**Background**
Our customers run SMT placement machines, and many of their small ICs arrive in plastic tubes instead of tape. They need a stick feeder that brings SO8 parts out of the tubes to the spot where the nozzle picks them. We are a small machine shop with sheet-metal work and one fitter.

**Goals**
- Three tubes side by side, each 7.8 to 8.3 mm wide, 3.2 to 4.5 mm high and about 500 mm long, often bowed. Parts are 6.2 mm wide and 1.75 mm high.
- After a pick, the next part is ready within 0.5 s and within 0.5 mm of the same spot.
- Tube slope can be set from 6 to 12 degrees.
- Changing to another package takes under 10 minutes.
- One person fits or removes the feeder from behind with at most 120 N. Hands cannot reach under the table.

**Constraints**
- 300 a year; parts and labour under 450 euros; no mould or die above 1,000 euros.
- Slot 60 mm wide, with 360 mm clear behind the table's upright plate; only the tubes may reach further. Mass at most 4 kg.
- The nozzle reaches parts lying 145 to 155 mm above the table and up to 60 mm behind the plate.
- The plate has two 8 H7 holes, 55 and 105 mm above the table. A 12 mm rail lies 13 mm behind the plate and 20 mm up. A 10 mm latch bar lies 132.5 mm behind the plate and 17.5 mm below the table top. A 6 mm key runs front to rear, 10 mm off centre.
- Supply: 24 V DC, at most 6 W, M12 A-coded (IEC 61076-2-101), pin 5 earth. Static drains from the track to pin 5 through less than 1 ohm.
- Loads: 200 N pull and 100 N sideways at the middle of whatever the operator holds; 100 N down on the rear end; 50 N down or sideways on a tube support.
- Dry indoor use, 4,000 hours a year for five years.

**Design reasoning**

## What the parts and the table ask for

An SO8 body is about 5 mm long, so a new part every 0.5 s means 10 mm/s in a lane. The parts must arrive level, because the nozzle comes straight down. The table fixes the front, the sole and the latch point. What remains is a slot 60 mm wide and about 150 mm of height under the parts.

A tube is 500 mm long and the feeder much shorter, so each tube overhangs its supports and its nose must be held down.

## Moving parts along a level lane

| Choice | Option | Verdict |
|---|---|---|
| Transport | Gravity | At a friction of 0.3 parts need atan 0.3 = 17°; the brief stops at 12°, and the pick end is level |
| | Belts | A motor, rollers and a belt for each lane, all changed with the package; too dear |
| | **Vibrating track** | One drive for three lanes |
| Drive | Motor and crank | Fixed stroke, and bearings that wear |
| | **Magnet and leaf springs** | Stroke set by a knob, no bearings |
| Drive position | Behind the track | 280 + 105 = 385 mm, over the 360 |
| | **Under the track** | Fits the height |
| Reaction | Soft mounts | At 18 Hz they sag 0.8 mm under the feeder's weight, more with tubes on, so the table no longer fixes the pick spot |
| | **Fixed to the frame** | Pick spot stays put; the table feels the shaking |
| Housing | Casting | A pattern, and the seats still need milling |
| | **Milled bars and sheet covers** | No tooling |

The heights add up from the sole: bottom bar 20, counter mass 42, springs 48, drive bar with its neck 33, platform 6. Parts therefore lie 149 mm above the table.

## Springs that set the rhythm

The moving deck weighs 0.58 kg. It stands on four leaves, 22 mm wide, 0.8 mm thick and 51.1 mm free, clamped at both ends.

- Rate: 4 × 206,000 × 22 × 0.8³ / 51.1³ = 70 N/mm.
- Resonance: √(70,000 / 0.58) / 2π = 55 Hz.
- Stress at 0.25 mm each way: 3 × 206,000 × 0.8 × 0.25 / 51.1² = 47 MPa.

Two leaves of 1.0 mm would give nearly the same rate, but a quarter more stress.

The leaves lean 20° rearward. The magnet pulls the deck back and down, and the leaves throw it forward and up. At full stroke the vertical acceleration is 0.25 mm × (2π × 55)² × sin 20° = 10 m/s², about 1 g, so parts just unload at the top of the throw and slip forward. At 10° it would be half that, and at 30° the parts would hop. I estimate 20 mm/s, to be tested.

## A small magnet with a stop of its own

Forcing 0.25 mm without resonance would take 70 × 0.25 = 17.5 N. At resonance the magnet only makes up losses, an estimated 1.5 N peak. An E core of 42 × 28 × 15 mm has ample iron: its 420 mm² of poles give that force at √(2 × 1.257 × 10⁻⁶ × 1.5 / 0.00042) = 0.095 T, and it saturates above 1.5 T. Turns and winding heat still have to be worked out.

The air gap is 0.8 mm. A pin with a polyurethane buffer has 0.45 mm of play each way in a slot of the magnet bracket, so 0.35 mm of gap is left when the buffer touches. The poles never act as the stop. Slots in core and bracket let the fitter set both gaps.

The steel counter mass carries the lower spring seats and is bolted to the bottom bar. All that stands still weighs 3.36 − 0.58 = 2.78 kg, nearly five times the deck.

## From tube to nozzle

The pickup plate has three pockets at 11 mm pitch. Each tube butts on a step, and a 10 mm funnel leads into a lane 6.6 mm wide and 2.6 mm high. Two parts stacked are 3.5 mm high, so under the lane's roof none can climb on another. The lane ends under a window that bares the first part. One spring finger holds each tube's nose down.

Plate and hold-down come off with four screws. Another package needs only those two pieces.

Two rods carry the tubes, 130 and about 200 mm behind the noses. Each slides in a slotted arm: 18 mm of travel in front, 54 mm at the rear. Separate heights follow a bowed tube. The arms sit in notches of the platform's edge, so only screw heads and washers stand outside its 50 mm.

## Going on and off without reaching underneath

A groove in the sole rides on the table's key and leads a round and a diamond pin into the holes. A sprung hook passes under the latch bar. Its 25° ramp keeps drawing the feeder home and lets go under a straight pull, so no lever is needed.

If a bare steel ramp ran very dry, at a friction of 0.63, I estimate a 165 N pull, over the 120 N allowed. So an acetal facing is let into the ramp; it slides on steel without oil, at a friction of 0.35 or less. The hook's spring turns it with 2,610 N mm. About the pivot, the bar's push on the ramp has an arm of 64 mm and its friction one of 61 mm. The feeder weighs 33 N.

- Pull, with the sole still at 0.63: the bar pushes with 2,610 / (64 − 0.35 × 61) = 61 N, which presses the sole down with 47 N. That takes 61 × (0.41 + 0.35 × 0.91) + 0.63 × (47 + 33) = 95 N.
- Push, over the hook's steel nose at 0.63: 54 × (0.77 + 0.63 × 0.64) + 0.63 × (9 + 33) = 90 N.
- Hold when oily, at 0.05 on the ramp and 0.15 under the sole: 43 × (0.41 + 0.05 × 0.91) + 0.15 × (38 + 33) = 30 N, against 70 × 0.25 × cos 20° = 16 N of shaking.

## Draining static from a moving track

Platform and pickup plate have a conductive conversion coat instead of anodising. A slack strap joins the drive bar to the rear panel, and a lead goes on to pin 5. It is the only wire that moves, and a clip and a tie keep the movement off its crimps.

## Pieces, materials, processes

At 300 a year almost everything comes from bar, sheet or a catalogue.

| Pieces | Material | Process and what it asks |
|---|---|---|
| Bottom bar, front wall, rear panel, drive bar | Aluminium 6061-T6 | Milled, anodised; round inside corners, bare earth seats |
| Platform, pickup plate | Aluminium 6061-T6 | Milled from flat bar; open notches |
| Side and top covers | Aluminium 5052-H32 | Laser cut; top cover bent |
| Counter mass, armature | Mild steel S235 | Milled or sawn, zinc plated |
| Magnet bracket, clamp bars | Mild steel S235 | Laser cut, zinc plated |
| Leaves | Spring steel | Laser cut from hard strip; no notches in the free length |
| Arms, hold-down | Stainless spring steel 301 | Laser cut; fingers formed together |
| Hook | Steel C45 | Laser cut, reamed, hardened |
| Hook facing | Acetal POM-C | Milled from 4 mm sheet; wider below than at the ramp, so it can't lift out |
| Handle | Steel C45 | Bent, tapped, tempered, chromed |
| Rods | Aluminium 6061-T6 | Turned |
| Core | Electrical steel M400-50A | Laser-cut laminations, bonded, poles ground |
| Bobbin | PA12 | Printed; no mould |
| Leaf shims; cross strip | Steel DC01; stainless steel 304 | Laser cut |
| Hook spring; limit buffer | Spring steel; TPU | Coiled; cut from tube |
| Coil; control board | Copper wire; FR4 | Wound and varnished; parts soldered on |

Pins, knobs, potentiometers, switch, lamp, socket, thermal fuse, clips and screws are bought. Screws that shake have a nylon locking patch.

## Building it from the bottom bar up

1. Press the facing into the hook from the side. Fit hook, spring and control board to the bottom bar.
2. Build the magnet. Fit armature and limit pin to the drive bar.
3. Butt the leaves on their ledges, clamp them, and add the magnet.
4. Bolt drive and front wall to the bottom bar; press in the locating pins.
5. Wire the rear panel on the bench, then fit it and plug it in.
6. Connect the strap; add top cover, platform, pickup plate and hold-down.
7. Add arms and rods, tune, and close the side covers.

## Check against the brief

| Target | Verdict |
|---|---|
| Next part in 0.5 s | To be tested; 20 mm/s estimated, 10 needed |
| Same spot within 0.5 mm | To be tested; lane play is ±0.2 mm across, and the running deck moves ±0.25 mm |
| Three tubes of the given sizes | Met: pockets 8.5 mm wide for 8.3, open above; the fingers rest about 1.8 mm up and lift 4 mm, for 3.2 to 4.5. The bow has no figure yet; ask the buyer for the worst |
| Slope 6 to 12° | Met: 5.2 to 13.2° with a straight tube on both rods |
| Package change in 10 minutes | To be tested; four screws |
| Push and pull at most 120 N | To be tested dry; 55 to 95 N estimated |
| Slot 60 mm | Met: 54.3 mm over the screw heads |
| 360 mm behind the plate | Met: 325 mm with the rear arm leaned back |
| Nozzle reach | Met: 149 mm up, within 145 to 155; first part 53 mm back, within 60 |
| 4 kg | Met: 3.36 kg |
| Fit to the table | Met: notch 12.6 mm for the 12 mm rail, groove 6.1 for the 6 mm key, 8 mm pins at 55 and 105 mm, hook ramp under the latch bar |
| 6 W | To be tested; 24 V × 0.16 A = 3.8 W planned, and the coil's turns must be chosen to keep to it |
| M12 A-coded supply | Met: bought socket |
| Under 1 ohm to pin 5 | To be tested |
| Handle, 200 N pull | Met: at most 200 × 90 / 4 / 12.3 mm³ = 367 MPa; tempered C45 yields near 490 |
| Handle, 100 N sideways | Met: 50 × 53 / 10.7 mm³ = 248 MPa at the drilled root |
| Rear end, 100 N | Met: 100 × 132 / 300 mm³ = 44 MPa in the platform, which yields near 275; the leaves bend as far as their stop, at 91 MPa, and hard strip yields above 1,000 |
| Tube support, 50 N | Met sideways: 50 × 64 / 9.0 mm³ = 357 MPa at the tall arm's screw hole; hard 301 yields above 500. Its M3 screw takes 50 × 67 / 3 = 1,120 N, about half its proof load. Down isn't shown: friction alone holds a rod in its slot, and at 0.15 its screw must clamp with 50 / 0.15 = 333 N; set the tightening torque before release |
| Five years' duty | To be tested over 20,000 h × 3,600 × 55 Hz = 4 × 10⁹ cycles; leaf stress is low, ±47 MPa where hard strip endures 300 or more, so watch the clamped ends and the strap |
| 450 euros | Not costed; bar, sheet and bought controls serve it, but parts and labour must be priced before release |
| No dear mould or die | Met: none used |

Weak spots that stay open:
- Without soft mounts the table takes about 17 N of shaking. The buyer must say whether the machine still places accurately with it.
- Nothing is sealed, which dry indoor use allows, but lanes need wiping; a trial run must show how often.
- The strap flexes for life, and its insulation hides broken strands; at each service measure from the track to pin 5, which must stay under 1 ohm.

design.py (build123d, millimetres) builds the pieces and their assembly, and ends with product, the parts list, where each made piece names the folder of its shop programs. Its other words: bodies: what moves as one, the first standing still; joins: how the copies of a body hold; joints: a tree, each at 0 in the pose drawn; after: joints that move first; holds_by: the pair that keeps a setting, or hand, or load; stops: copies that meet at the end of a range; springs: their two ends; order: each copy with the way it comes from, and how far; show: about six seconds of the product at work; stands: false if it is held, hung or bolted down; mounted: what a wall, door or bench holds; along: threaded on before the wire is fixed; part_of: the larger machine; in_place: wound, tied or threaded where it sits; limbs: a latch, tab or flap that bends as part of its piece; carries: the load of its use; yearly: how many are made in a year; spec: the ratings, loads, sizes and flows of such a product; harnesses: wires and cables with their ends, holds and runs, cut to length. Part 1 of 2:

FILE: design.py
"""Vibratory stick feeder for SMT placement: three SO8 lanes, 24 V magnet, two leaning spring packs."""
from math import acos, asin, atan2, cos, degrees, hypot, radians, sin, tan

from build123d import *


# Housing: x runs rearward from the front face, heights count from the sole
LENGTH, HEIGHT, INSIDE, COVER_T = 260, 136, 38, 2.5
POST_L, POST_H, BAY_END, BAY_H = 22, 140, 68, 121
BROW_H, NOSE_X, NOSE_R, CHIN_H, CHIN_END = 41, 8, 3, 6, 58
JAW_X, JAW_H, JAW_D, JAW_PLAY = 13, 20, 12, 0.6  # takes the front rail of the feeder table
WALL_SPOTS, BAR_SPOT = [(6, 115), (16, 34)], (145, 6)  # cover screws
WALL_T, BAR_T, BAR_X, WALL_SCREW_X, WALL_SCREW_Y = 38, 20, 24, 31, 10
TONGUE_T, LAP_PLAY, BOLT_GRIP = 5, 0.5, 8
TOP_T, TOP_R, TOP_W, TOP_SLOT, NECK_PLAY = 1.5, 1.5, 37.5, 1.5, 2
PIN_D, PIN_L, PIN_DRILL, PIN_SEAT = 5, 16, 4.8, 4.98

# Docking: a groove in the sole rides on the table's key of 6, and leads two DIN 6321 pins into its holes of 8 H7
GUIDE_Y, GUIDE_W, GUIDE_DEPTH, GUIDE_END, GUIDE_MOUTH, GUIDE_FLARE = 10, 6.1, 3, 240, 10, 12
LOCATOR_D, LOCATOR_L, LOCATOR_NOSE, LOCATOR_TIP, LOCATOR_HEIGHTS = 8, 10, 6, 4.8, (105, 55)
STEM_D, STEM_L, STEM_DRILL, STEM_SEAT = 6, 9, 5.8, 5.98  # stems ground to n6

# ISO metric screws
SHORT_M3, LONG_M3, TAP_M4, TAP_M5 = (3, 7), (3, 10.5), (4, 8.5), (5, 10)  # thread and its depth
WASHER_T = {3: 0.5, 4: 0.8}
CLEAR, CLOSE_M3 = {3: 3.4, 4: 4.5, 5: 5.5}, 3.2
PITCH = {3: 0.5, 4: 0.7, 5: 0.8, 12: 1}
SINK = {3: 6.8, 4: 9}
COUNTERBORE = {3: 6.5, 4: 8, 5: 10}

# Rear panel: x across, y up, z out of its face
PANEL_T, SKIN, POCKET_R = 16, 3, 5.5
# a pocket is its lower edge, width and length; the lowest wall keeps the switch from turning
POCKET_X, POCKETS = -17, ((39.3, 27, 38), (85.5, 27, 22), (85.5, 19, 37))
PANEL_SCREW, PANEL_SCREW_X = 9, 6
COLUMN, LAMP_H, KNOB_HEIGHTS, SWITCH_H, SOCKET_H = -6, 116, (96, 67), 46, 29
SMALL_BUSH, POT_BUSH, SOCKET_BUSH, BUSH_PLAY, NUT_T = 6, 7, 12, 0.2, 2
KNOB_D, KNOB_L, SKIRT_D, SKIRT_L, KNOB_GAP, KNOB_TURN = 13.5, 18, 17, 3.5, 0.5, 300
SHAFT_D, SHAFT_L, SHAFT_FLAT, BUSH_OUT, GRUB_Z, PEG_R, PEG_DEPTH = 6, 12, 1.5, 2, 9, 7.8, 2.2
TICKS, TICK_R, TICK_L, TICK_W, TICK_DEPTH = 11, 10.5, 2.5, 1, 0.2
TOGGLE_Z, TOGGLE_L, TOGGLE_THROW = 2.5, 8, 12
HANDLE_D, HANDLE_SPAN, HANDLE_REACH, HANDLE_X, HANDLE_H = 5, 90, 53, 8, 26
HANDLE_R = 8  # the tightest bend that the rod takes
HANDLE_SEAT, HANDLE_IN, HANDLE_GRIP, HANDLE_CHAMFER = 5.1, 10, 4, 0.3  # the legs stand in seats, which take a sideways push

# Wiring: terminals count from 1; the panel's back keeps a rib between the knobs for tie mounts, and a land along its far edge for earth screws
POT_LUGS = [(12, y, -12) for y in (-5, 0, 5)]  # anticlockwise end, wiper, clockwise end
SWITCH_LUGS = [(0, y, -17) for y in (-2.4, 2.4)]
LAMP_LUGS = [(x, 0, -14) for x in (-1.2, 1.2)]  # cathode, anode
SOCKET_PINS = [*PolarLocations(2.5, 4, 225), Pos()]  # 1: 24 V, 3: 0 V, 5: earth; 2 and 4 have no lead
SOCKET_IN, LEAD_BORE, LEAD_DEPTH, LEAD_CHAMFER = 8, 13, 7.5, 0.8  # the socket's leads leave by a plain, chamfered bore
RIB_H, RIB_X, STRAP_H, LAND_X, EARTH_HEIGHTS = 81.5, 4, 130, 14.5, (55, 98)
FOOT_W, FOOT_T, FOOT_TAIL = 8, 1.5, 3.5  # of clips and tie mounts
BRIDGE_X, BRIDGE_W, BRIDGE_H, TIE_SLOT = 7, 3, 4, (3.5, 1.4)
LOOM_DS = (3.6, 3.3, 1.7)  # supply loom, signal loom and earth strap, each on its tie mount
CLIP_REACH, CLIP_WALL, CLIP_BORES = 9, 1.1, (3, 1.6)  # for the magnet's lead and the earth strap
CLIP_SPOT, CLIP_TURN = (15, -34), 45  # under the coil, pointing at its header
TOOTHED_T, RING_T = 0.4, 0.8  # under an earth screw's head
FUSE_UP, FUSE_PITCH, FUSE_LEG = 5, 3.6, 5
COIL_START, COIL_FINISH, COIL_WRAP = (-11.5, 1), (4.5, 1), (2.3, -12, 1.6)  # from the fuse

# Hook: sizes from its pivot
HOOK_T, HOOK_DROP, SHANK_X, SHANK_W, TOE_L, TOE_T, BARB, CREST_L, RAMP = 4, 29, -74, 14, 17, 6, 3, 4.5, 25
TABLE_BAR = 10  # the feeder table's latch bar, 132.5 behind the front face and 17.5 under the sole
INLAY_UP, INLAY_IN, INLAY_L, INLAY_W, INLAY_GRIP = 11.2, 1.2, 1.8, 5, 0.05  # the ramp's facing, from the throat up over the crest
PIVOT_X, PIVOT_Y, PIVOT_H, PIVOT_BORE, PIVOT_DEPTH = 214, -9, 7, 5.2, 18
LEVER_H, TAIL_L, TAIL_H, SLOT_W, SLOT_DEPTH, SLOT_ENDS = 10, 25, 5.2, 4.5, 14, (-78, 28)
SPRING_X, SPRING_D, SPRING_WIRE, SPRING_COILS, SPRING_FITTED, SPRING_FREE = 16, 9, 1.6, 4, 13, 16.8
SPRING_BORE, SPRING_DEPTH = 10, 18

# Platform: x from its front end, z from its top
DECK_X, DECK_H, DECK_L, DECK_W, DECK_T = 38, 149, 280, 50, 6
NECK_X, DECK_SCREW_PITCH = 112, 32
PICKUP_L, PICKUP_T, MOUTH_L, TUBE_IN, WINDOW_L, WINDOW_W, CUTTER_R = 86, 4, 10, 18, 6.5, 32, 1.6
LANES, LANE_PITCH, LANE_W, LANE_H = 3, 11, 6.6, 2.6  # SO8 parts, 6.2 x 1.75
TUBE_W, FLARE_L, FLARE_W, BUTT_RELIEF, BUTT_PITCH = 8.5, 3, 10, 1.5, 8  # tubes 7.8 to 8.3 wide and 3.2 to 4.5 high
STOP_X, RELIEF_D, FENCE_H, FUNNEL_L, FUNNEL_W, FUNNEL_H = 12.5, 2, 2, 10, 7.6, 3.6
STRIP_W, STRIP_T, STRIP_XS, STRIP_PITCH = 12, 0.8, (6, 74), 40
HOLD_L, HOLD_T = 80, 0.6
FINGER_ROOT, FINGER_W, FINGER_SLIT, FINGER_R, FINGER_LIFT = 38, 8, 1, 2.5, 7
DIP_X, DIP, DIP_ANGLE, LIP_ANGLE = 72, 2.6, 35, 24
ARM_W, ARM_T, ARM_FOOT, ARM_SLOT, SLOT_FROM, SLOT_END = 12, 2.5, 3.5, 3.6, 10, 5
TALL_X, TALL_L, TALL_SET, TALL_LEAN = 271, 69, 62, -5
SHORT_X, SHORT_L, SHORT_SET = 198, 33, 28
NOTCH_W, ROD_D, ROD_L, ROD_CHAMFER, CORNER_R = 13, 10, 46, 0.5, 1

# Drive: four leaves give 70 N/mm, and the deck's 0.58 kg rings on them at 55 Hz; a stroke of 0.5 feeds about 20 mm/s
LEAN, RISE, SPAN, DRIVE_X, DRIVE_W = 20, 48, 100, 102, 22
MASS_H, MASS_W, MASS_PITCH, DRIVE_H, NECK_L, NECK_R = 42, 25, 70, 18, 52, 6.5
LEAF_T, SHIM_T, CLAMP_L, CLAMP_T, CLAMP_PITCH, LEDGE = 0.8, 0.8, 16, 3, 11, 2.2
LEG, STACK, AIR_GAP, GAP_SLOT = 7, 15, 0.8, 0.8  # E of an EI 42 lamination
BOBBIN_L, BOBBIN_WALL, BOBBIN_PLAY, COIL_BUILD = 20.5, 1, 0.2, 5
ARMATURE_T, ARMATURE_W, ARMATURE_L, ARMATURE_GRIP = 8, 20, 45, 5
BRACKET_T, BRACKET_TRAVEL, BRACKET_SLOTS = 3, 2, ((-43, -34), (7, -34))
BRACKET_OUTLINE = [(-52, -43), (15, -43), (32, -26), (32, 43), (0, 43), (-52, -26)]
LIMIT_X, LIMIT_Y, LIMIT_PLAY, LIMIT_SLOT, LIMIT_DEPTH = 13, 33, 0.45, 3, 10.5
BUFFER_D, BUFFER_BORE, BUFFER_L = 8, 4.8, 5  # clear at full stroke; under a knock it keeps the poles 0.2 apart
STRAP_X, STRAP_CLIP_X, STRAP_Z = 75, 95, 13.5  # the deck's earth strap, on the drive bar's near side

# Control board: panel and magnet plug into JST XA latching headers, whose pins run along y
BOARD_X, BOARD_L, BOARD_W, BOARD_T, BOARD_PITCH, SPACER_L = 209, 66, 36, 1.6, (58, 28), 5
BOARD_HOLE, WAY_PITCH = 3.2, 2.5
HEADERS = {"panel": (21, 0, 12), "coil": (-10.5, -12.5, 2)}  # middle and number of ways

UP = Vector(sin(radians(LEAN)), 0, cos(radians(LEAN)))  # along the leaves
PULL = Vector(UP.Z, 0, -UP.X)  # the magnet draws the platform back and down
SLOPE, FREE_L = tan(radians(LEAN)), RISE / UP.Z
NECK_AT, NECK_H = DECK_X + NECK_X - DRIVE_X, DECK_H - DECK_T - BAR_T - MASS_H - RISE
SPRING_SEAT = SPRING_DEPTH - SPRING_FITTED - PIVOT_H
BUTT_X, MOUTH_X, KNEE_X = PICKUP_L - TUBE_IN, PICKUP_L - MOUTH_L, DIP_X - DIP / tan(radians(DIP_ANGLE))
LANE_YS = [(n - (LANES - 1) / 2) * LANE_PITCH for n in range(LANES)]
ABOVE, BELOW = (Align.CENTER, Align.CENTER, Align.MIN), (Align.CENTER, Align.CENTER, Align.MAX)
ONWARD = (Align.MIN, Align.CENTER, Align.MIN)
SIDES, FLIP = (-1, 1), Rot(180, 0, 0)
FACING = {-1: Rot(90, 0, 0), 1: Rot(-90, 0, 0)}  # out of the near and the far side

# Where the pieces stand
CASE = Pos(0, 0, HOOK_DROP)
PANEL = CASE * Pos(LENGTH, 0, 0) * Plane.YZ.location
HOOK = CASE * Pos(PIVOT_X, PIVOT_Y, PIVOT_H)
MASS = CASE * Pos(DRIVE_X - RISE * SLOPE, 0, BAR_T + MASS_H)
DRIVE = MASS * Pos(UP * FREE_L)
MAGNET = DRIVE * Pos(NECK_AT + ARMATURE_T / 2 + AIR_GAP, 0, -RISE / 2) * FACING[-1]
BRACKET = MAGNET * Pos(0, 0, -MASS_W / 2 - BRACKET_T)
BOBBIN = MAGNET * Pos(3 * LEG - BOBBIN_L / 2, 0, 0) * Rot(0, 90, 0)
BOARD = CASE * Pos(BOARD_X, 0, BAR_T + SPACER_L)
DECK = CASE * Pos(DECK_X, 0, DECK_H)
HOLD = DECK * Pos(0, 0, PICKUP_T)
WINDING = MAGNET * Pos(2 * LEG, FUSE_UP, STACK / 2 + BOBBIN_PLAY + BOBBIN_WALL + COIL_BUILD)
LAMP, SWITCH, SOCKET, *DIALS = (PANEL * Pos(COLUMN, h) for h in (LAMP_H, SWITCH_H, SOCKET_H, *KNOB_HEIGHTS))


def seats(along):
    """The front and rear spring seats of a block, z out of the metal."""
    return [Plane(UP * along + (x, 0, 0), UP, PULL * s).location for x, s in zip((0, SPAN), SIDES)]


def pairs(places, pitch=CLAMP_PITCH):
    return [p * Pos(0, s * pitch / 2) for p in places for s in SIDES]


# Mouths of the holes, each in its own piece, z out of the metal
PANEL_SPOTS = [(LENGTH - PANEL_SCREW, h) for h in (PANEL_SCREW, HEIGHT - PANEL_SCREW)]
COVER_HOLES = [Pos(x, h, COVER_T) for x, h in (*WALL_SPOTS, BAR_SPOT, *PANEL_SPOTS)]
FAR_COVER_HOLES = [p * Pos(0, 0, -COVER_T) * FLIP for p in COVER_HOLES]
WALL_SIDE_HOLES = [Pos(x, s * INSIDE / 2, h) * FACING[s] for s in SIDES for x, h in WALL_SPOTS]
WALL_FOOT_HOLES = pairs([Pos(WALL_SCREW_X, 0, BAR_T) * FLIP], 2 * WALL_SCREW_Y)
WALL_TOP_HOLES = pairs([Pos(WALL_SCREW_X, 0, BAY_H - TOP_T)], 2 * WALL_SCREW_Y)
WALL_PIN_HOLES = [Pos(0, 0, h) * Rot(0, -90, 0) for h in LOCATOR_HEIGHTS]
BAR_SIDE_HOLES = [Pos(BAR_SPOT[0], s * INSIDE / 2, BAR_SPOT[1]) * FACING[s] for s in SIDES]
PIVOT_HOLE = Pos(PIVOT_X, -INSIDE / 2, PIVOT_H) * FACING[-1]
TONGUE_HOLES = pairs([Pos(LENGTH - PANEL_SCREW, 0, 0) * FLIP], 2 * PANEL_SCREW_X)
BOARD_HOLES = list(GridLocations(*BOARD_PITCH, 2, 2))
BAR_BOARD_HOLES = [Pos(BOARD_X, 0, BAR_T) * p for p in BOARD_HOLES]
PANEL_SIDE_HOLES = [Pos(s * INSIDE / 2, h, -PANEL_SCREW) * Rot(0, 90 * s, 0) for s in SIDES for _, h in PANEL_SPOTS]
PANEL_FOOT_HOLES = [Pos(s * PANEL_SCREW_X, TONGUE_T, -PANEL_SCREW) * FACING[-1] for s in SIDES]
PANEL_TOP_HOLES = [Pos(s * PANEL_SCREW_X, HEIGHT - TOP_T, -PANEL_SCREW) * FACING[1] for s in SIDES]
PEG_HOLES = [Pos(COLUMN, h - PEG_R, -SKIN) * FLIP for h in KNOB_HEIGHTS]
EARTH_HOLES = [Pos(LAND_X, h, -PANEL_T) * FLIP for h in EARTH_HEIGHTS]
MOUNT_HOLES = [Pos(x, h, -PANEL_T) * FLIP * Rot(0, 0, turn) for x, h, turn in ((-RIB_X, RIB_H, 180), (RIB_X, RIB_H, 0), (0, STRAP_H, 90))]
HANDLE_SPOTS = [(HANDLE_X, HANDLE_H), (HANDLE_X, HANDLE_H + HANDLE_SPAN)]
HANDLE_ENDS = [Pos(0, y, -HANDLE_IN) * FLIP for y in (0, HANDLE_SPAN)]
HANDLE_BOLT_SEATS = [Pos(*p, -HANDLE_IN - HANDLE_GRIP) * FLIP for p in HANDLE_SPOTS]
SOCKET_HOLE = Pos(COLUMN, SOCKET_H)
PANEL_BORES = {SMALL_BUSH + BUSH_PLAY: [(COLUMN, SWITCH_H), (COLUMN, LAMP_H)], POT_BUSH + BUSH_PLAY: [(COLUMN, h) for h in KNOB_HEIGHTS]}
MASS_SEATS, DRIVE_SEATS = seats(-CLAMP_L / 2), seats(CLAMP_L / 2)
LEAVES = [MASS * p * Pos(0, 0, z) for z in (0, LEAF_T + SHIM_T) for p in MASS_SEATS]
MASS_FOOT_HOLES = [Pos((SPAN + s * MASS_PITCH) / 2 - MASS_H * SLOPE, 0, -MASS_H) * FLIP for s in SIDES]
MASS_SIDE_HOLES = [MASS.inverse() * BRACKET * Pos(x, y, BRACKET_T) * FLIP for x, y in BRACKET_SLOTS]
CLIP_HOLE = MASS.inverse() * MAGNET * Pos(*CLIP_SPOT, MASS_W / 2)
BAR_BOLT_SEATS = [p * Pos(0, 0, BOLT_GRIP) for p in WALL_FOOT_HOLES + [CASE.inverse() * MASS * p for p in MASS_FOOT_HOLES]]
NECK_HOLES = [Pos(NECK_AT + s * DECK_SCREW_PITCH / 2, 0, NECK_H) for s in SIDES]
ARMATURE_SEATS = pairs([Pos(NECK_AT, 0, ARMATURE_GRIP)])
LIMIT_HOLE = DRIVE.inverse() * MAGNET * Pos(LIMIT_X, LIMIT_Y, -DRIVE_W / 2) * FLIP
STRAP_HOLES = [Pos(x, -DRIVE_W / 2, z) * FACING[-1] for x, z in ((STRAP_X, STRAP_Z), (STRAP_CLIP_X, STRAP_Z - CLIP_REACH))]
CORE_HOLES = pairs([Pos(3.5 * LEG, 0)], 5 * LEG)
BRACKET_HOLES = [p * Pos(0, 0, BRACKET_T) for p in CORE_HOLES]
DECK_HOLES = [Pos(NECK_X + s * DECK_SCREW_PITCH / 2, 0) for s in SIDES]
STRIP_HOLES = pairs([Pos(x, 0) for x in STRIP_XS], STRIP_PITCH)
NOTCHES = [Pos(x, s * (DECK_W / 2 - ARM_T), -DECK_T / 2) * Rot(90, 90 + 90 * s, 0)
           for x, s in ((TALL_X, -1), (SHORT_X, 1), (SHORT_X, -1))]
ARMS = [DECK * NOTCHES[0] * Rot(0, 0, -TALL_LEAN), DECK * NOTCHES[1]]
RESTS = [arm * Pos(0, h) for arm, h in zip(ARMS, (TALL_SET, SHORT_SET))]
EARTHS = [*(PANEL * p for p in EARTH_HOLES), DRIVE * STRAP_HOLES[0]]
MOUNTS = [PANEL * p for p in MOUNT_HOLES]
CLIPS = [MASS * CLIP_HOLE * Rot(0, 0, CLIP_TURN), DRIVE * STRAP_HOLES[1] * Rot(0, 0, 90)]


def bore(places, d, depth):
    with Locations(*places):
        Cylinder(d / 2, depth, align=BELOW, mode=Mode.SUBTRACT)


def tap(places, d, depth):
    """Blind threads, drilled three pitches deeper."""
    bore(places, d, depth)
    bore(places, d - PITCH[d], depth + 3 * PITCH[d])


def corner(sketch, x, y):
    return sketch.vertices().sort_by_distance((x, y, 0))[0]


def channel(*stations, mode=Mode.ADD):
    """An outline about the x axis, from its width at each x."""
    Polygon(*[(x, s * w / 2) for s in SIDES for x, w in stations[::-s]], align=None, mode=mode)


def cut_seats(places, way):
    """Each spring seat ends at a ledge; the leaves' ends butt on it, which squares the packs and levels the deck."""
    with Locations(*places), Locations((way * CLAMP_L / 2, 0)):
        Box(2 * CLAMP_L, MASS_W, CLAMP_T, align=ABOVE, mode=Mode.SUBTRACT)


def leaning_block(low, high):
    front, rear = -LEDGE / UP.Z, SPAN + LEDGE / UP.Z
    Polygon(*[(x + h * SLOPE, h) for x, h in ((front, low), (rear, low), (rear, high), (front, high))], align=None)


def cut_jaw():
    with Locations((0, JAW_H)):
        RectangleRounded(2 * JAW_X + JAW_D, JAW_D + JAW_PLAY, JAW_D / 2, mode=Mode.SUBTRACT)


def make_cover(holes):
    with BuildPart() as cover:
        with BuildSketch() as side:
            Polygon((LENGTH, 0), (LENGTH, HEIGHT), (BAY_END, HEIGHT), (BAY_END, BAY_H), (POST_L, BAY_H), (POST_L, POST_H),
                    (0, POST_H), (0, BROW_H), (NOSE_X, BROW_H), (NOSE_X, CHIN_H), (CHIN_END, CHIN_H), (CHIN_END, 0), align=None)
            fillet(corner(side, NOSE_X, CHIN_H), NOSE_R)
            cut_jaw()
        extrude(amount=COVER_T)
        with Locations(*holes):
            CounterSinkHole(CLEAR[3] / 2, SINK[3] / 2, counter_sink_angle=90)
    return cover.part


def make_near_cover():
    return make_cover(COVER_HOLES)


def make_far_cover():
    return make_cover(FAR_COVER_HOLES)


def make_front_wall():
    with BuildPart() as wall:
        with BuildSketch(Plane.XZ) as side:
            Polygon((WALL_T, BAR_T), (WALL_T, BAY_H - TOP_T), (POST_L, BAY_H - TOP_T), (POST_L, POST_H), (0, POST_H),
                    (0, BROW_H), (NOSE_X, BROW_H), (NOSE_X, CHIN_H), (BAR_X, CHIN_H), (BAR_X, BAR_T), align=None)
            fillet(corner(side, NOSE_X, CHIN_H), NOSE_R)
            cut_jaw()
        extrude(amount=INSIDE / 2, both=True)
        tap(WALL_SIDE_HOLES + WALL_TOP_HOLES, *SHORT_M3)
        tap(WALL_FOOT_HOLES, *TAP_M5)
        bore(WALL_PIN_HOLES, STEM_SEAT, STEM_L + 1)
        bore(WALL_PIN_HOLES, STEM_DRILL, WALL_T)  # open behind, for a punch
    return wall.part


def make_bottom_bar():
    front, shoulder, rear = BAR_X + LAP_PLAY, LENGTH - PANEL_T - LAP_PLAY, LENGTH - SKIN - LAP_PLAY
    with BuildPart() as bar:
        with BuildSketch(Plane.XZ):
            Polygon((CHIN_END, 0), (rear, 0), (rear, TONGUE_T), (shoulder, TONGUE_T), (shoulder, BAR_T),
                    (front, BAR_T), (front, CHIN_H), (CHIN_END, CHIN_H), align=None)
        extrude(amount=INSIDE / 2, both=True)
        with BuildSketch(), Locations((PIVOT_X + sum(SLOT_ENDS) / 2, PIVOT_Y)):
            SlotOverall(SLOT_ENDS[1] - SLOT_ENDS[0], SLOT_W)
        extrude(amount=SLOT_DEPTH, mode=Mode.SUBTRACT)
        with BuildSketch(), Locations((0, GUIDE_Y)):
            channel((CHIN_END, GUIDE_MOUTH), (CHIN_END + GUIDE_FLARE, GUIDE_W), (GUIDE_END, GUIDE_W))
            with Locations((GUIDE_END, 0)):
                Circle(GUIDE_W / 2)
        extrude(amount=GUIDE_DEPTH, mode=Mode.SUBTRACT)
        bore([Pos(PIVOT_X + SPRING_X, PIVOT_Y) * FLIP], SPRING_BORE, SPRING_DEPTH)
        bore([PIVOT_HOLE], PIN_SEAT, PIVOT_DEPTH)
        bore([PIVOT_HOLE], PIN_DRILL, INSIDE)  # open to the far side, for a punch
        bore(BAR_BOLT_SEATS, CLEAR[5], BOLT_GRIP)
        bore([p * FLIP for p in BAR_BOLT_SEATS], COUNTERBORE[5], BAR_T)
        with Locations(*TONGUE_HOLES):
            CounterSinkHole(CLEAR[4] / 2, SINK[4] / 2, counter_sink_angle=90)
        tap(BAR_SIDE_HOLES + BAR_BOARD_HOLES, *SHORT_M3)
    return bar.part


def ticks():
    """The scale marks round both knobs."""
    ring = PolarLocations(TICK_R, TICKS, 90 - KNOB_TURN / 2, KNOB_TURN, endpoint=True).local_locations
    return [Pos(COLUMN, h) * p for h in KNOB_HEIGHTS for p in ring]


def make_rear_panel():
    with BuildPart() as panel:
        with BuildSketch(Plane.YZ):
            Polygon((0, 0), (0, -SKIN), (TONGUE_T, -SKIN), (TONGUE_T, -PANEL_T), (HEIGHT - TOP_T, -PANEL_T),
                    (HEIGHT - TOP_T, -SKIN), (HEIGHT, -SKIN), (HEIGHT, 0), align=None)
        extrude(amount=INSIDE / 2, both=True)
        with BuildSketch(Plane.XY.offset(-SKIN)):
            for low, *size in POCKETS:
                with Locations((POCKET_X, low)):
                    RectangleRounded(*size, POCKET_R, align=Align.MIN)
        extrude(amount=-PANEL_T, mode=Mode.SUBTRACT)
        with BuildSketch(), Locations(*ticks()):
            SlotOverall(TICK_L, TICK_W)
        extrude(amount=-TICK_DEPTH, mode=Mode.SUBTRACT)
        for d, spots in PANEL_BORES.items():
            bore(spots, d, SKIN)
        bore(PEG_HOLES, CLEAR[3], PEG_DEPTH)
        tap(PANEL_SIDE_HOLES + PANEL_TOP_HOLES + EARTH_HOLES + MOUNT_HOLES, *SHORT_M3)
        tap(PANEL_FOOT_HOLES, *TAP_M4)
        bore([SOCKET_HOLE], SOCKET_BUSH, PANEL_T)  # M12 x 1
        bore([SOCKET_HOLE * Pos(0, 0, -PANEL_T) * FLIP], LEAD_BORE, LEAD_DEPTH)
        chamfer(panel.edges(Select.LAST).sort_by(Axis.Z)[0], LEAD_CHAMFER)
        bore(HANDLE_SPOTS, HANDLE_SEAT, HANDLE_IN)
        bore(HANDLE_BOLT_SEATS, CLOSE_M3, HANDLE_GRIP)
        bore([p * FLIP for p in HANDLE_BOLT_SEATS], COUNTERBORE[3], PANEL_T)
    return panel.part


def make_top_cover():
    front, rear = POST_L + LAP_PLAY, LENGTH - SKIN - LAP_PLAY
    with BuildPart() as top:
        with BuildSketch(Plane.XZ) as side:
            Polygon((front, BAY_H - TOP_T), (BAY_END + TOP_T, BAY_H - TOP_T), (BAY_END + TOP_T, HEIGHT - TOP_T),
                    (rear, HEIGHT - TOP_T), (rear, HEIGHT), (BAY_END, HEIGHT), (BAY_END, BAY_H), (front, BAY_H), align=None)
            fillet([corner(side, BAY_END, BAY_H), corner(side, BAY_END + TOP_T, HEIGHT - TOP_T)], TOP_R)
            fillet([corner(side, BAY_END, HEIGHT), corner(side, BAY_END + TOP_T, BAY_H - TOP_T)], TOP_R + TOP_T)
        extrude(amount=TOP_W / 2, both=True)
        with BuildSketch():
            with Locations((DECK_X + NECK_X, 0)):
                RectangleRounded(NECK_L + 2 * NECK_PLAY, DRIVE_W + 2 * NECK_PLAY, NECK_PLAY)
            with Locations(*pairs([Pos(WALL_SCREW_X, 0)], 2 * WALL_SCREW_Y)):
                SlotCenterToCenter(TOP_SLOT, CLEAR[3])
            with Locations(*pairs([Pos(LENGTH - PANEL_SCREW, 0)], 2 * PANEL_SCREW_X)):
                Circle(CLEAR[3] / 2)
        extrude(amount=HEIGHT, mode=Mode.SUBTRACT)
    return top.part


def make_hook(facing=False):
    """Sprung latch: the table's bar lies halfway up the ramp and holds the toe 0.8 off its stop, so the feeder is drawn home.

    It holds 30 N oiled, against 16 N of shaking; dry, a push of 55 to 90 N latches it and a pull of 55 to 95 N frees it.
    """
    sole, edge, pad = -PIVOT_H - HOOK_DROP, LEVER_H / 2, SLOT_DEPTH - PIVOT_H
    heel, tip, crest = SHANK_X + SHANK_W, SHANK_X - TOE_L, sole + TOE_T + BARB
    left, right = SPRING_X - SPRING_BORE / 2, SPRING_X + SPRING_BORE / 2
    throat = crest - (TOE_L - CREST_L) * tan(radians(RAMP))
    toe = [(SHANK_X, throat, TABLE_BAR / 2), (tip + CREST_L, crest, 2), (tip, crest, 2), (tip + 5, sole, 6), (heel, sole, 2)]
    lever = [(heel, -edge, 2), (TAIL_L, -edge, 2), (TAIL_L, TAIL_H, 0), (right, TAIL_H, 0), (right, SPRING_SEAT, 0.5),
             (left, SPRING_SEAT, 0.5), (left, edge, 0), (heel, edge, 2), (heel - 4, pad, 0), (SHANK_X, pad, 1)]
    with BuildPart() as hook:
        with BuildSketch() as side:
            Polygon(*[(x, y) for x, y, _ in toe + lever], align=None)
            for x, y, r in toe + lever:
                if r:
                    fillet(corner(side, x, y), r)
        extrude(amount=HOOK_T)
        Hole(PIVOT_BORE / 2)
        with BuildSketch(), Locations(Pos(SHANK_X, throat) * Rot(0, 0, -RAMP) * Pos(-INLAY_UP, -INLAY_IN)):
            SlotCenterToCenter(INLAY_L, INLAY_W + (INLAY_GRIP if facing else 0))
        extrude(amount=HOOK_T, mode=Mode.INTERSECT if facing else Mode.SUBTRACT)
    return hook.part


def make_hook_facing():
    """Acetal, flush with the ramp: bare steel, very dry, would take a pull of 165 N."""
    return make_hook(facing=True)


def make_hook_spring():
    return make_ring(SPRING_D - 2 * SPRING_WIRE, SPRING_D, SPRING_FITTED)


def make_handle():
    with BuildPart() as handle:
        with BuildLine(Plane.YZ):
            FilletPolyline((0, -HANDLE_IN), (0, HANDLE_REACH), (HANDLE_SPAN, HANDLE_REACH), (HANDLE_SPAN, -HANDLE_IN), radius=HANDLE_R)
        with BuildSketch():
            Circle(HANDLE_D / 2)
        sweep()
        chamfer(handle.edges().group_by(Axis.Z)[0], HANDLE_CHAMFER)
        tap(HANDLE_ENDS, *LONG_M3)
    return handle.part


def make_counter_mass():
    """Screwed to the frame, which keeps the pick point in place; together they weigh nearly five times the deck."""
    with BuildPart() as mass:
        with BuildSketch(Plane.XZ):
            leaning_block(-MASS_H, 0)
        extrude(amount=MASS_W / 2, both=True)
        cut_seats(MASS_SEATS, 1)
        tap(pairs(MASS_SEATS) + MASS_SIDE_HOLES, *TAP_M4)
        tap(MASS_FOOT_HOLES, *TAP_M5)
        tap([CLIP_HOLE], *SHORT_M3)
    return mass.part


def make_drive_bar(seated=True):
    with BuildPart() as bar:
        with BuildSketch(Plane.XZ) as side:
            leaning_block(0, DRIVE_H)
            with Locations((NECK_AT, NECK_H / 2)):
                Rectangle(NECK_L, NECK_H)
            fillet([corner(side, NECK_AT + s * NECK_L / 2, DRIVE_H) for s in SIDES], NECK_R)
        extrude(amount=DRIVE_W / 2, both=True)
        if seated:
            cut_seats(DRIVE_SEATS, -1)
        tap(pairs(DRIVE_SEATS) + NECK_HOLES, *TAP_M4)
        tap(STRAP_HOLES, *SHORT_M3)
        bore(ARMATURE_SEATS, CLEAR[4], ARMATURE_GRIP)
        bore([p * FLIP for p in ARMATURE_SEATS], COUNTERBORE[4], NECK_H)
        bore([LIMIT_HOLE], PIN_SEAT, DRIVE_W)
    return bar.part


def make_pad(length, thickness, stations):
    """A plate of a spring pack, with two screw holes at each station."""
    with BuildPart() as pad:
        with BuildSketch():
            with Locations(((length - CLAMP_L) / 2, 0)):
                RectangleRounded(length, DRIVE_W, CORNER_R)
            with Locations(*pairs([Pos(x, 0) for x in stations])):
                Circle(CLEAR[4] / 2, mode=Mode.SUBTRACT)
        extrude(amount=thickness)
    return pad.part


def make_leaf_spring():
    return make_pad(FREE_L + 2 * CLAMP_L, LEAF_T, (0, FREE_L + CLAMP_L))


def make_leaf_shim():
    return make_pad(CLAMP_L, SHIM_T, (0,))


def make_clamp_bar():
    return make_pad(CLAMP_L, CLAMP_T, (0,))


def make_armature():
    with BuildPart() as armature:
        Box(ARMATURE_T, ARMATURE_W, ARMATURE_L, align=BELOW)
        tap(pairs([Pos()]), *TAP_M4)
    return armature.part


def make_core(pole_stock=0):
    with BuildPart() as core:
        with BuildSketch():
            with Locations((-pole_stock, 0)):
                Rectangle(4 * LEG + pole_stock, 6 * LEG, align=ONWARD[:2])
            with GridLocations(0, 3 * LEG, 1, 2):
                Rectangle(6 * LEG, LEG, mode=Mode.SUBTRACT)
            with Locations(*CORE_HOLES):  # set the air gap
                SlotCenterToCenter(GAP_SLOT, CLEAR[3], mode=Mode.SUBTRACT)
        extrude(amount=STACK / 2, both=True)
    return core.part


def round_leg(out):
    """An outline that stands this far off the bobbin's bore."""
    return STACK + 2 * (BOBBIN_PLAY + out), 2 * (LEG + BOBBIN_PLAY + out), out


def make_bobbin():
    with BuildPart() as bobbin:
        with BuildSketch():
            RectangleRounded(*round_leg(BOBBIN_WALL))
        extrude(amount=BOBBIN_L / 2, both=True)
        with BuildSketch(Plane.XY.offset(-BOBBIN_L / 2), Plane.XY.offset(BOBBIN_L / 2 - BOBBIN_WALL)):
            RectangleRounded(*round_leg(BOBBIN_WALL + COIL_BUILD + 0.4))
        extrude(amount=BOBBIN_WALL)
        Box(*round_leg(0)[:2], BOBBIN_L, mode=Mode.SUBTRACT)
    return bobbin.part


def make_coil():
    with BuildPart() as coil:
        with BuildSketch():
            RectangleRounded(*round_leg(BOBBIN_WALL + COIL_BUILD))
            RectangleRounded(*round_leg(BOBBIN_WALL), mode=Mode.SUBTRACT)
        extrude(amount=BOBBIN_L / 2 - BOBBIN_WALL, both=True)
    return coil.part


def make_magnet_bracket():
    with BuildPart() as bracket:
        with BuildSketch():
            fillet(Polygon(*BRACKET_OUTLINE, align=None).vertices(), BRACKET_T)
            with Locations((1.5 * LEG, 0)):  # window for the coil
                RectangleRounded(3 * LEG + 3, 4 * LEG + 1, 2, mode=Mode.SUBTRACT)
            with Locations(*BRACKET_SLOTS):  # centre the limit slot on its pin
                SlotCenterToCenter(BRACKET_TRAVEL, CLEAR[4], mode=Mode.SUBTRACT)
            with Locations((LIMIT_X, LIMIT_Y)):  # limits the stroke
                SlotCenterToCenter(LIMIT_SLOT, BUFFER_D + 2 * LIMIT_PLAY, rotation=90, mode=Mode.SUBTRACT)
        extrude(amount=BRACKET_T)
        bore(BRACKET_HOLES, 3, BRACKET_T)
    return bracket.part


def make_limit_buffer():
    return make_ring(BUFFER_BORE, BUFFER_D, BUFFER_L)


def make_platform():
    with BuildPart() as deck:
        Box(DECK_L, DECK_W, DECK_T, align=(Align.MIN, Align.CENTER, Align.MAX))
        with Locations(*NOTCHES):
            Box(NOTCH_W, DECK_T, ARM_T, align=ABOVE, mode=Mode.SUBTRACT)
        tap(NOTCHES, *LONG_M3)
        bore(STRIP_HOLES, 3, DECK_T)
        with Locations(*DECK_HOLES):
            CounterSinkHole(CLEAR[4] / 2, SINK[4] / 2, counter_sink_angle=90)
    return deck.part


def make_pickup_plate():
    """Tubes butt on the ends of open pockets; walls and roof funnel the parts into lanes, which end under the window."""
    funnel = [(BUTT_X - FUNNEL_L, LANE_W), (BUTT_X, FUNNEL_W)]
    with BuildPart() as plate:
        with BuildSketch():
            Rectangle(PICKUP_L, DECK_W, align=ONWARD[:2])
            with Locations((PICKUP_L, 0)):
                Rectangle(2 * MOUTH_L, (LANES - 1) * LANE_PITCH + FLARE_W, mode=Mode.SUBTRACT)
            with GridLocations(0, LANE_PITCH, 1, LANES):
                channel((BUTT_X, TUBE_W), (MOUTH_X - FLARE_L, TUBE_W), (MOUTH_X, FLARE_W), mode=Mode.SUBTRACT)
                with Locations(*pairs([Pos(BUTT_X + BUTT_RELIEF / 2, 0)], BUTT_PITCH)):  # room for the tube's corners
                    Circle(BUTT_RELIEF / 2, mode=Mode.SUBTRACT)
            with Locations(*STRIP_HOLES):
                Circle(CLOSE_M3 / 2, mode=Mode.SUBTRACT)
        extrude(amount=PICKUP_T)
        with BuildSketch(), GridLocations(0, LANE_PITCH, 1, LANES):
            channel((STOP_X, LANE_W), funnel[0])
            with Locations(*pairs([Pos(STOP_X, 0)], LANE_W - RELIEF_D)):  # the leads keep off the stop
                Circle(RELIEF_D / 2)
        extrude(amount=LANE_H, mode=Mode.SUBTRACT)
        for y in LANE_YS:
            for (x, width), height in zip(funnel, (LANE_H, FUNNEL_H)):
                with BuildSketch(Plane.YZ.offset(x)), Locations((y, height / 2)):
                    Rectangle(width, height)
            loft(ruled=True, mode=Mode.SUBTRACT)
        with BuildSketch(Plane.XY.offset(FENCE_H)), Locations((STRIP_W + WINDOW_L / 2, 0)):
            RectangleRounded(WINDOW_L, WINDOW_W, CUTTER_R)
        extrude(amount=PICKUP_T, mode=Mode.SUBTRACT)
    return plate.part


def hold_down_outline(finger_end):
    tips = BUTT_X - FINGER_R
    with BuildSketch(mode=Mode.PRIVATE) as outline:
        RectangleRounded(HOLD_L, DECK_W, CORNER_R, align=ONWARD[:2])
        with Locations((STRIP_W + WINDOW_L / 2, 0)):
            RectangleRounded(WINDOW_L, WINDOW_W, CUTTER_R, mode=Mode.SUBTRACT)
        with Locations(*STRIP_HOLES):
            Circle(CLEAR[3] / 2, mode=Mode.SUBTRACT)
        with Locations((FINGER_ROOT, 0)):
            Rectangle(HOLD_L, LANES * LANE_PITCH + FINGER_SLIT, align=ONWARD[:2], mode=Mode.SUBTRACT)
            with GridLocations(0, LANE_PITCH, 1, LANES + 1):
                Circle(FINGER_SLIT / 2, mode=Mode.SUBTRACT)
        with GridLocations(0, LANE_PITCH, 1, LANES):
            channel(*[(x, LANE_PITCH - FINGER_SLIT) for x in (FINGER_ROOT, tips - FLARE_L)], (tips, FINGER_W), (finger_end, FINGER_W))
    return outline.sketch


def make_hold_down():
    """Three spring fingers with turned-up lips: each presses a tube's nose down with 1 to 5 N, level or sloping up to 20 degrees."""
    lip = (PICKUP_L, (PICKUP_L - DIP_X) * tan(radians(LIP_ANGLE)) - DIP)
    with BuildPart() as sheet:
        with BuildSketch(Plane.XZ.shift_origin((0, 0, HOLD_T / 2))):
            with BuildLine():
                FilletPolyline((0, 0), (KNEE_X, 0), (DIP_X, -DIP), lip, radius=FINGER_R + HOLD_T / 2)
            trace(line_width=HOLD_T)
        extrude(amount=LANES * LANE_PITCH / 2, both=True)
        with BuildSketch():
            Rectangle(HOLD_L, DECK_W, align=ONWARD[:2])
            Rectangle(HOLD_L, LANES * LANE_PITCH, align=ONWARD[:2], mode=Mode.SUBTRACT)
        extrude(amount=HOLD_T)
        extrude(hold_down_outline(HOLD_L), PICKUP_T, both=True, mode=Mode.INTERSECT)
    return sheet.part


def make_cross_strip():
    with BuildPart() as strip:
        with BuildSketch():
            RectangleRounded(STRIP_W, DECK_W, CORNER_R)
            with GridLocations(0, STRIP_PITCH, 1, 2):
                Circle(CLEAR[3] / 2, mode=Mode.SUBTRACT)
        extrude(amount=STRIP_T)
    return strip.part


def make_arm(length):
    with BuildPart() as arm:
        with BuildSketch():
            with Locations((0, (length - ARM_FOOT) / 2)):
                RectangleRounded(ARM_W, length + ARM_FOOT, CORNER_R)
            Circle(CLEAR[3] / 2, mode=Mode.SUBTRACT)
            SlotCenterPoint((0, (SLOT_FROM + length - SLOT_END) / 2), (0, SLOT_FROM), ARM_SLOT, mode=Mode.SUBTRACT)
        extrude(amount=ARM_T)
    return arm.part


def make_tall_arm():
    return make_arm(TALL_L)


def make_short_arm():
    return make_arm(SHORT_L)


def make_rest_rod():
    with BuildPart() as rod:
        Cylinder(ROD_D / 2, ROD_L, align=BELOW)
        chamfer(rod.edges().filter_by(GeomType.CIRCLE), ROD_CHAMFER)
        tap([Pos()], *LONG_M3)
    return rod.part


def make_control_board():
    with BuildPart() as board:
        Box(BOARD_L, BOARD_W, BOARD_T, align=ABOVE)
        with Locations(*BOARD_HOLES):
            Hole(BOARD_HOLE / 2)
    return board.part


# Bought parts; those on the panel have their origin on its face
def make_ring(hole, outside, length):
    with BuildPart() as ring:
        Cylinder(outside / 2, length, align=ABOVE)
        Hole(hole / 2)
    return ring.part


def make_nut(thread, flats):
    with BuildPart() as nut:
        with BuildSketch():
            RegularPolygon(flats / 2, 6, major_radius=False)
            Circle(thread / 2, mode=Mode.SUBTRACT)
        extrude(amount=NUT_T)
    return nut.part


def make_screw(d, length, head=0, high=0, key=0, crown=0.3):
    """A socket screw; a head of no height is countersunk."""
    with BuildPart() as screw:
        Cylinder(d / 2, length, align=BELOW)
        if high:
            Cylinder(head / 2, high, align=ABOVE)
            fillet(screw.edges().sort_by(Axis.Z)[-1], crown)
        elif head:
            Cone(d / 2, head / 2, (head - d) / 2, align=BELOW)
        with BuildSketch(Plane.XY.offset(high)):
            RegularPolygon(key / 2, 6, major_radius=False)
        extrude(amount=-0.4 * d, mode=Mode.SUBTRACT)
    return screw.part


def make_dowel():
    with BuildPart() as pin:
        Cylinder(PIN_D / 2, PIN_L, align=ABOVE)
        chamfer(pin.edges().filter_by(GeomType.CIRCLE), 0.5)
    return pin.part


def make_locator(diamond=False):
    with BuildPart() as pin:
        Cylinder(LOCATOR_D / 2, LOCATOR_L - LOCATOR_NOSE, align=ABOVE)
        with Locations((0, 0, LOCATOR_L)):
            Cone(LOCATOR_D / 2, LOCATOR_TIP / 2, LOCATOR_NOSE, align=BELOW)
        if diamond:  # it locates only across the table
            Box(6.3, 6.3, LOCATOR_L, rotation=(0, 0, 45), align=ABOVE, mode=Mode.INTERSECT)
            Box(6.5, LOCATOR_D, LOCATOR_L, align=ABOVE, mode=Mode.INTERSECT)
        Cylinder(STEM_D / 2, STEM_L, align=BELOW)
    return pin.part


def make_hex_screw(d, length, flats, high):
    with BuildPart() as screw:
        with BuildSketch():
            RegularPolygon(flats / 2, 6, major_radius=False)
        extrude(amount=high)
        Cylinder(d / 2, length, align=BELOW)
    return screw.part


def lugs(tips):
    with Locations(*tips):
        Box(0.8, 0.8, 6, align=ABOVE)


def make_potentiometer():
    with BuildPart() as pot:
        with Locations((0, 0, -SKIN)):
            Cylinder(8.5, 9, align=BELOW)
            Cylinder(POT_BUSH / 2, SKIN + BUSH_OUT, align=ABOVE)
        with Locations((0, -PEG_R, -SKIN)):
            Box(2.8, 1.2, 2, align=ABOVE)
        with Locations((7, 0, -6)):
            Box(14, 15, 1.5)
        lugs(POT_LUGS)
        bore([(0, 0, BUSH_OUT)], SHAFT_D, SKIN + BUSH_OUT + 5)
    return pot.part


def make_pot_shaft():
    with BuildPart() as shaft:
        with Locations((0, 0, SHAFT_L)):
            Cylinder((SHAFT_D - 0.05) / 2, SHAFT_L + SKIN + 5, align=BELOW)
        with Locations((0, -SHAFT_FLAT - SHAFT_D / 2, SHAFT_L)):
            Box(SHAFT_D, SHAFT_D, 7, align=BELOW, mode=Mode.SUBTRACT)
    return shaft.part


def make_knob():
    top = KNOB_GAP + KNOB_L
    with BuildPart() as knob:
        with Locations((0, 0, KNOB_GAP)):
            Cone(SKIRT_D / 2, SKIRT_D / 2 - 0.5, SKIRT_L, align=ABOVE)
            Cone(KNOB_D / 2, KNOB_D / 2 - 0.6, KNOB_L, align=ABOVE)
        fillet(knob.edges().sort_by(Axis.Z)[-1], 0.8)
        with Locations((0, 0, KNOB_GAP + SKIRT_L)), PolarLocations(KNOB_D / 2 + 0.3, 10):  # flutes
            Cylinder(1.1, KNOB_L, align=ABOVE, mode=Mode.SUBTRACT)
        with Locations((0, KNOB_D / 4, top)):  # pointer
            Box(0.8, KNOB_D / 2, 0.6, mode=Mode.SUBTRACT)
        bore([FLIP], 12, BUSH_OUT + KNOB_GAP)
        bore([FLIP], SHAFT_D, SHAFT_L)
        bore([Pos(0, 0, GRUB_Z) * FACING[1]], 3, KNOB_D)
    return knob.part


def make_switch():
    with BuildPart() as switch:
        with Locations((0, 0, -SKIN)):
            Box(8, 13, 10, align=BELOW)
            Cylinder(SMALL_BUSH / 2, SKIN + TOGGLE_Z + 1.5, align=ABOVE)
        lugs(SWITCH_LUGS)
        with Locations((0, 0, TOGGLE_Z)):
            Sphere(2.05, mode=Mode.SUBTRACT)
            Cylinder(1.7, 2, align=ABOVE, mode=Mode.SUBTRACT)
    return switch.part


def make_switch_lever():
    with BuildPart() as lever:
        Sphere(2)
        Cone(1, 1.5, TOGGLE_L, align=ABOVE)
        fillet(lever.edges().sort_by(Axis.Z)[-1], 1.2)
    return lever.part


def make_lamp_bezel():
    with BuildPart() as bezel:
        Cylinder(4, 5.5, align=ABOVE)
        Cylinder(SMALL_BUSH / 2, 8, align=BELOW)
        with Locations((0, 0, 5.5)):
            CounterSinkHole(1.75, 3.2, counter_sink_angle=60)
    return bezel.part


def make_lamp():
    with BuildPart() as led:
        with Locations((0, 0, 5.5)):
            Cylinder(1.75, 14, align=BELOW)
        fillet(led.edges().sort_by(Axis.Z)[-1], 1.5)
        lugs(LAMP_LUGS)
    return led.part


def make_power_socket():
    with BuildPart() as socket:  # M12 x 1 A-coded male, IEC 61076-2-101
        Cylinder(7.5, 2, align=ABOVE)
        with Locations((0, 0, -SOCKET_IN)):
            Cylinder(SOCKET_BUSH / 2, SOCKET_IN + 12, align=ABOVE)
        bore([(0, 0, 12)], 8.2, 10)
        with Locations((0, 0, 2)):
            with Locations(*SOCKET_PINS):
                Cylinder(0.5, 7, align=ABOVE)
            with Locations((0, -3.8)):
                Box(1.2, 1.2, 9, align=ABOVE)
    return socket.part


def make_thermal_fuse():
    with BuildPart() as fuse:
        Box(5.2, 4, 2, align=ABOVE)
        with Locations((0, -FUSE_LEG / 2, 1)), GridLocations(FUSE_PITCH, 0, 2, 1):
            Box(0.5, FUSE_LEG, 0.5)
    return fuse.part


def foot(length):
    with Locations((-FOOT_TAIL, 0)):
        Box(FOOT_TAIL + length, FOOT_W, FOOT_T, align=ONWARD)
    Hole(CLEAR[3] / 2)


def make_cable_clip(d):
    with BuildPart() as clip:
        foot(CLIP_REACH)
        with Locations(Pos(CLIP_REACH, 0, CLIP_WALL + d / 2) * FACING[1]):
            Cylinder(CLIP_WALL + d / 2, FOOT_W)
            Hole(d / 2)
    return clip.part


def make_tie_mount():
    with BuildPart() as mount:
        foot(BRIDGE_X + BRIDGE_W / 2)
        with Locations((BRIDGE_X, 0, FOOT_T)):
            Box(BRIDGE_W, FOOT_W, BRIDGE_H - FOOT_T, align=ABOVE)
            Box(BRIDGE_W, *TIE_SLOT, align=ABOVE, mode=Mode.SUBTRACT)
    return mount.part


if __name__ == "__main__":
    leaf, shim, clamp, rod = make_leaf_spring(), make_leaf_shim(), make_clamp_bar(), make_rest_rod()
    dowel, spacer, hex3 = make_dowel(), make_ring(3.2, 6, SPACER_L), make_hex_screw(3, 6, 5.5, 2)
    toothed, mount = make_ring(3.2, 6, TOOTHED_T), make_tie_mount()
    washer3, washer4 = make_ring(3.2, 7, WASHER_T[3]), make_ring(4.3, 9, WASHER_T[4])
    sunk3, sunk4, grub = make_screw(3, 8, 6.72, key=2), make_screw(4, 12, 8.96, key=2.5), make_screw(3, 4, key=1.5)
    cap3, cap4, cap5 = make_screw(3, 25, 5.5, 3, 2.5), make_screw(4, 12, 7, 4, 3), make_screw(5, 16, 8.5, 5, 4)
    button3, button4 = make_screw(3, 6, 5.7, 1.65, 2, 1.4), make_screw(4, 10, 7.6, 2.2, 2.5, 1.9)
    long3, pot, shaft, knob = make_screw(3, 12, 5.7, 1.65, 2, 1.4), make_potentiometer(), make_pot_shaft(), make_knob()
    strip3, small_nut, pot_nut = make_screw(3, 10, 5.7, 1.65, 2, 1.4), make_nut(SMALL_BUSH, 8), make_nut(POT_BUSH, 10)
    near, far = (CASE * Pos(0, y, 0) * FACING[-1] for y in (-INSIDE / 2, INSIDE / 2 + COVER_T))
    clamps = [MASS * p for p in MASS_SEATS] + [DRIVE * p for p in DRIVE_SEATS]
    pack, behind = 2 * LEAF_T + SHIM_T, Pos(0, 0, -SKIN) * FLIP
    assembly = Compound(children=[
        CASE * make_bottom_bar(),  # Bottom bar-1
        CASE * make_front_wall(),  # Front wall-1
        PANEL * make_rear_panel(),  # Rear panel-1

        CASE * make_top_cover(),  # Top cover-1
        near * make_near_cover(),  # Near cover-1
        far * make_far_cover(),  # Far cover-1
        *[c * p * sunk3 for c, holes in ((near, COVER_HOLES), (far, FAR_COVER_HOLES)) for p in holes],  # Cover screw
        *[c * p * Pos(0, 0, TOP_T) * hex3 for c, holes in ((CASE, WALL_TOP_HOLES), (PANEL, PANEL_TOP_HOLES)) for p in holes],  # Top screw
        *[CASE * p * cap5 for p in BAR_BOLT_SEATS],  # Frame screw
        *[CASE * p * sunk4 for p in TONGUE_HOLES],  # Panel screw
        CASE * WALL_PIN_HOLES[0] * make_locator(),  # Locating pin-1
        CASE * WALL_PIN_HOLES[1] * make_locator(diamond=True),  # Diamond pin-1
        HOOK * FACING[-1] * Pos(0, 0, -HOOK_T / 2) * make_hook(),  # Hook-1
        HOOK * FACING[-1] * Pos(0, 0, -HOOK_T / 2) * make_hook_facing(),  # Hook facing-1
        CASE * PIVOT_HOLE * Pos(0, 0, -PIVOT_DEPTH) * dowel,  # Hook pin-1
        HOOK * Pos(SPRING_X, 0, SPRING_SEAT) * make_hook_spring(),  # Hook spring-1
        MASS * make_counter_mass(),  # Counter mass-1
        DRIVE * make_drive_bar(),  # Drive bar-1
        *[p * leaf for p in LEAVES],  # Leaf spring
        *[p * Pos(0, 0, LEAF_T) * shim for p in clamps],  # Leaf shim
        *[p * Pos(0, 0, pack) * clamp for p in clamps],  # Clamp bar
        *[p * Pos(0, 0, pack + CLAMP_T) * cap4 for p in pairs(clamps)],  # Clamp screw
        DRIVE * Pos(NECK_AT, 0, 0) * make_armature(),  # Armature-1
        *[DRIVE * p * cap4 for p in ARMATURE_SEATS],  # Armature screw
        DRIVE * LIMIT_HOLE * Pos(0, 0, -LIMIT_DEPTH) * dowel,  # Limit pin-1
        DRIVE * LIMIT_HOLE * make_limit_buffer(),  # Limit buffer-1
        MAGNET * make_core(),  # Core-1
        BOBBIN * make_bobbin(),  # Bobbin-1
        BOBBIN * make_coil(),  # Coil-1
        WINDING * make_thermal_fuse(),  # Thermal fuse-1
        BRACKET * make_magnet_bracket(),  # Magnet bracket-1
        *[BRACKET * p * spacer for p in BRACKET_HOLES],  # Core spacer
        *[MAGNET * p * Pos(0, 0, STACK / 2) * washer3 for p in CORE_HOLES],  # Core washer
        *[MAGNET * p * Pos(0, 0, STACK / 2 + WASHER_T[3]) * washer3 for p in CORE_HOLES],  # Core spring washer
        *[MAGNET * p * Pos(0, 0, STACK / 2 + 2 * WASHER_T[3]) * cap3 for p in CORE_HOLES],  # Core screw
        *[MASS * p * Pos(0, 0, BRACKET_T) * washer4 for p in MASS_SIDE_HOLES],  # Bracket washer
        *[MASS * p * Pos(0, 0, BRACKET_T + WASHER_T[4]) * button4 for p in MASS_SIDE_HOLES],  # Bracket screw
        DECK * make_platform(),  # Platform-1
        *[DECK * p * sunk4 for p in DECK_HOLES],  # Platform screw
        DECK * make_pickup_plate(),  # Pickup plate-1
        HOLD * make_hold_down(),  # Hold-down-1
        HOLD * Pos(STRIP_XS[0], 0, HOLD_T) * make_cross_strip(),  # Cross strip-1
        *[HOLD * p * Pos(0, 0, HOLD_T + t) * strip3 for p, t in zip(STRIP_HOLES, (STRIP_T, STRIP_T, 0, 0))],  # Strip screw
        ARMS[0] * make_tall_arm(),  # Tall arm-1
        ARMS[1] * make_short_arm(),  # Short arm-1
        *[p * Pos(0, 0, ARM_T) * washer3 for p in ARMS],  # Spring washer
        *[p * Pos(0, 0, ARM_T + WASHER_T[3]) * long3 for p in ARMS],  # Arm screw
        *[p * rod for p in RESTS],  # Rest rod
        *[p * Pos(0, 0, ARM_T) * washer3 for p in RESTS],  # Rod washer
        *[p * Pos(0, 0, ARM_T + WASHER_T[3]) * long3 for p in RESTS],  # Rod screw
        PANEL * Pos(HANDLE_X, HANDLE_H) * make_handle(),  # Handle-1
        *[PANEL * p * strip3 for p in HANDLE_BOLT_SEATS],  # Handle screw
        *[p * pot for p in DIALS],  # Potentiometer
        *[p * shaft for p in DIALS],  # Pot shaft
        *[p * pot_nut for p in DIALS],  # Pot nut
        *[p * knob for p in DIALS],  # Knob
        *[p * Pos(0, -SHAFT_FLAT - 4, GRUB_Z) * FACING[-1] * grub for p in DIALS],  # Knob screw
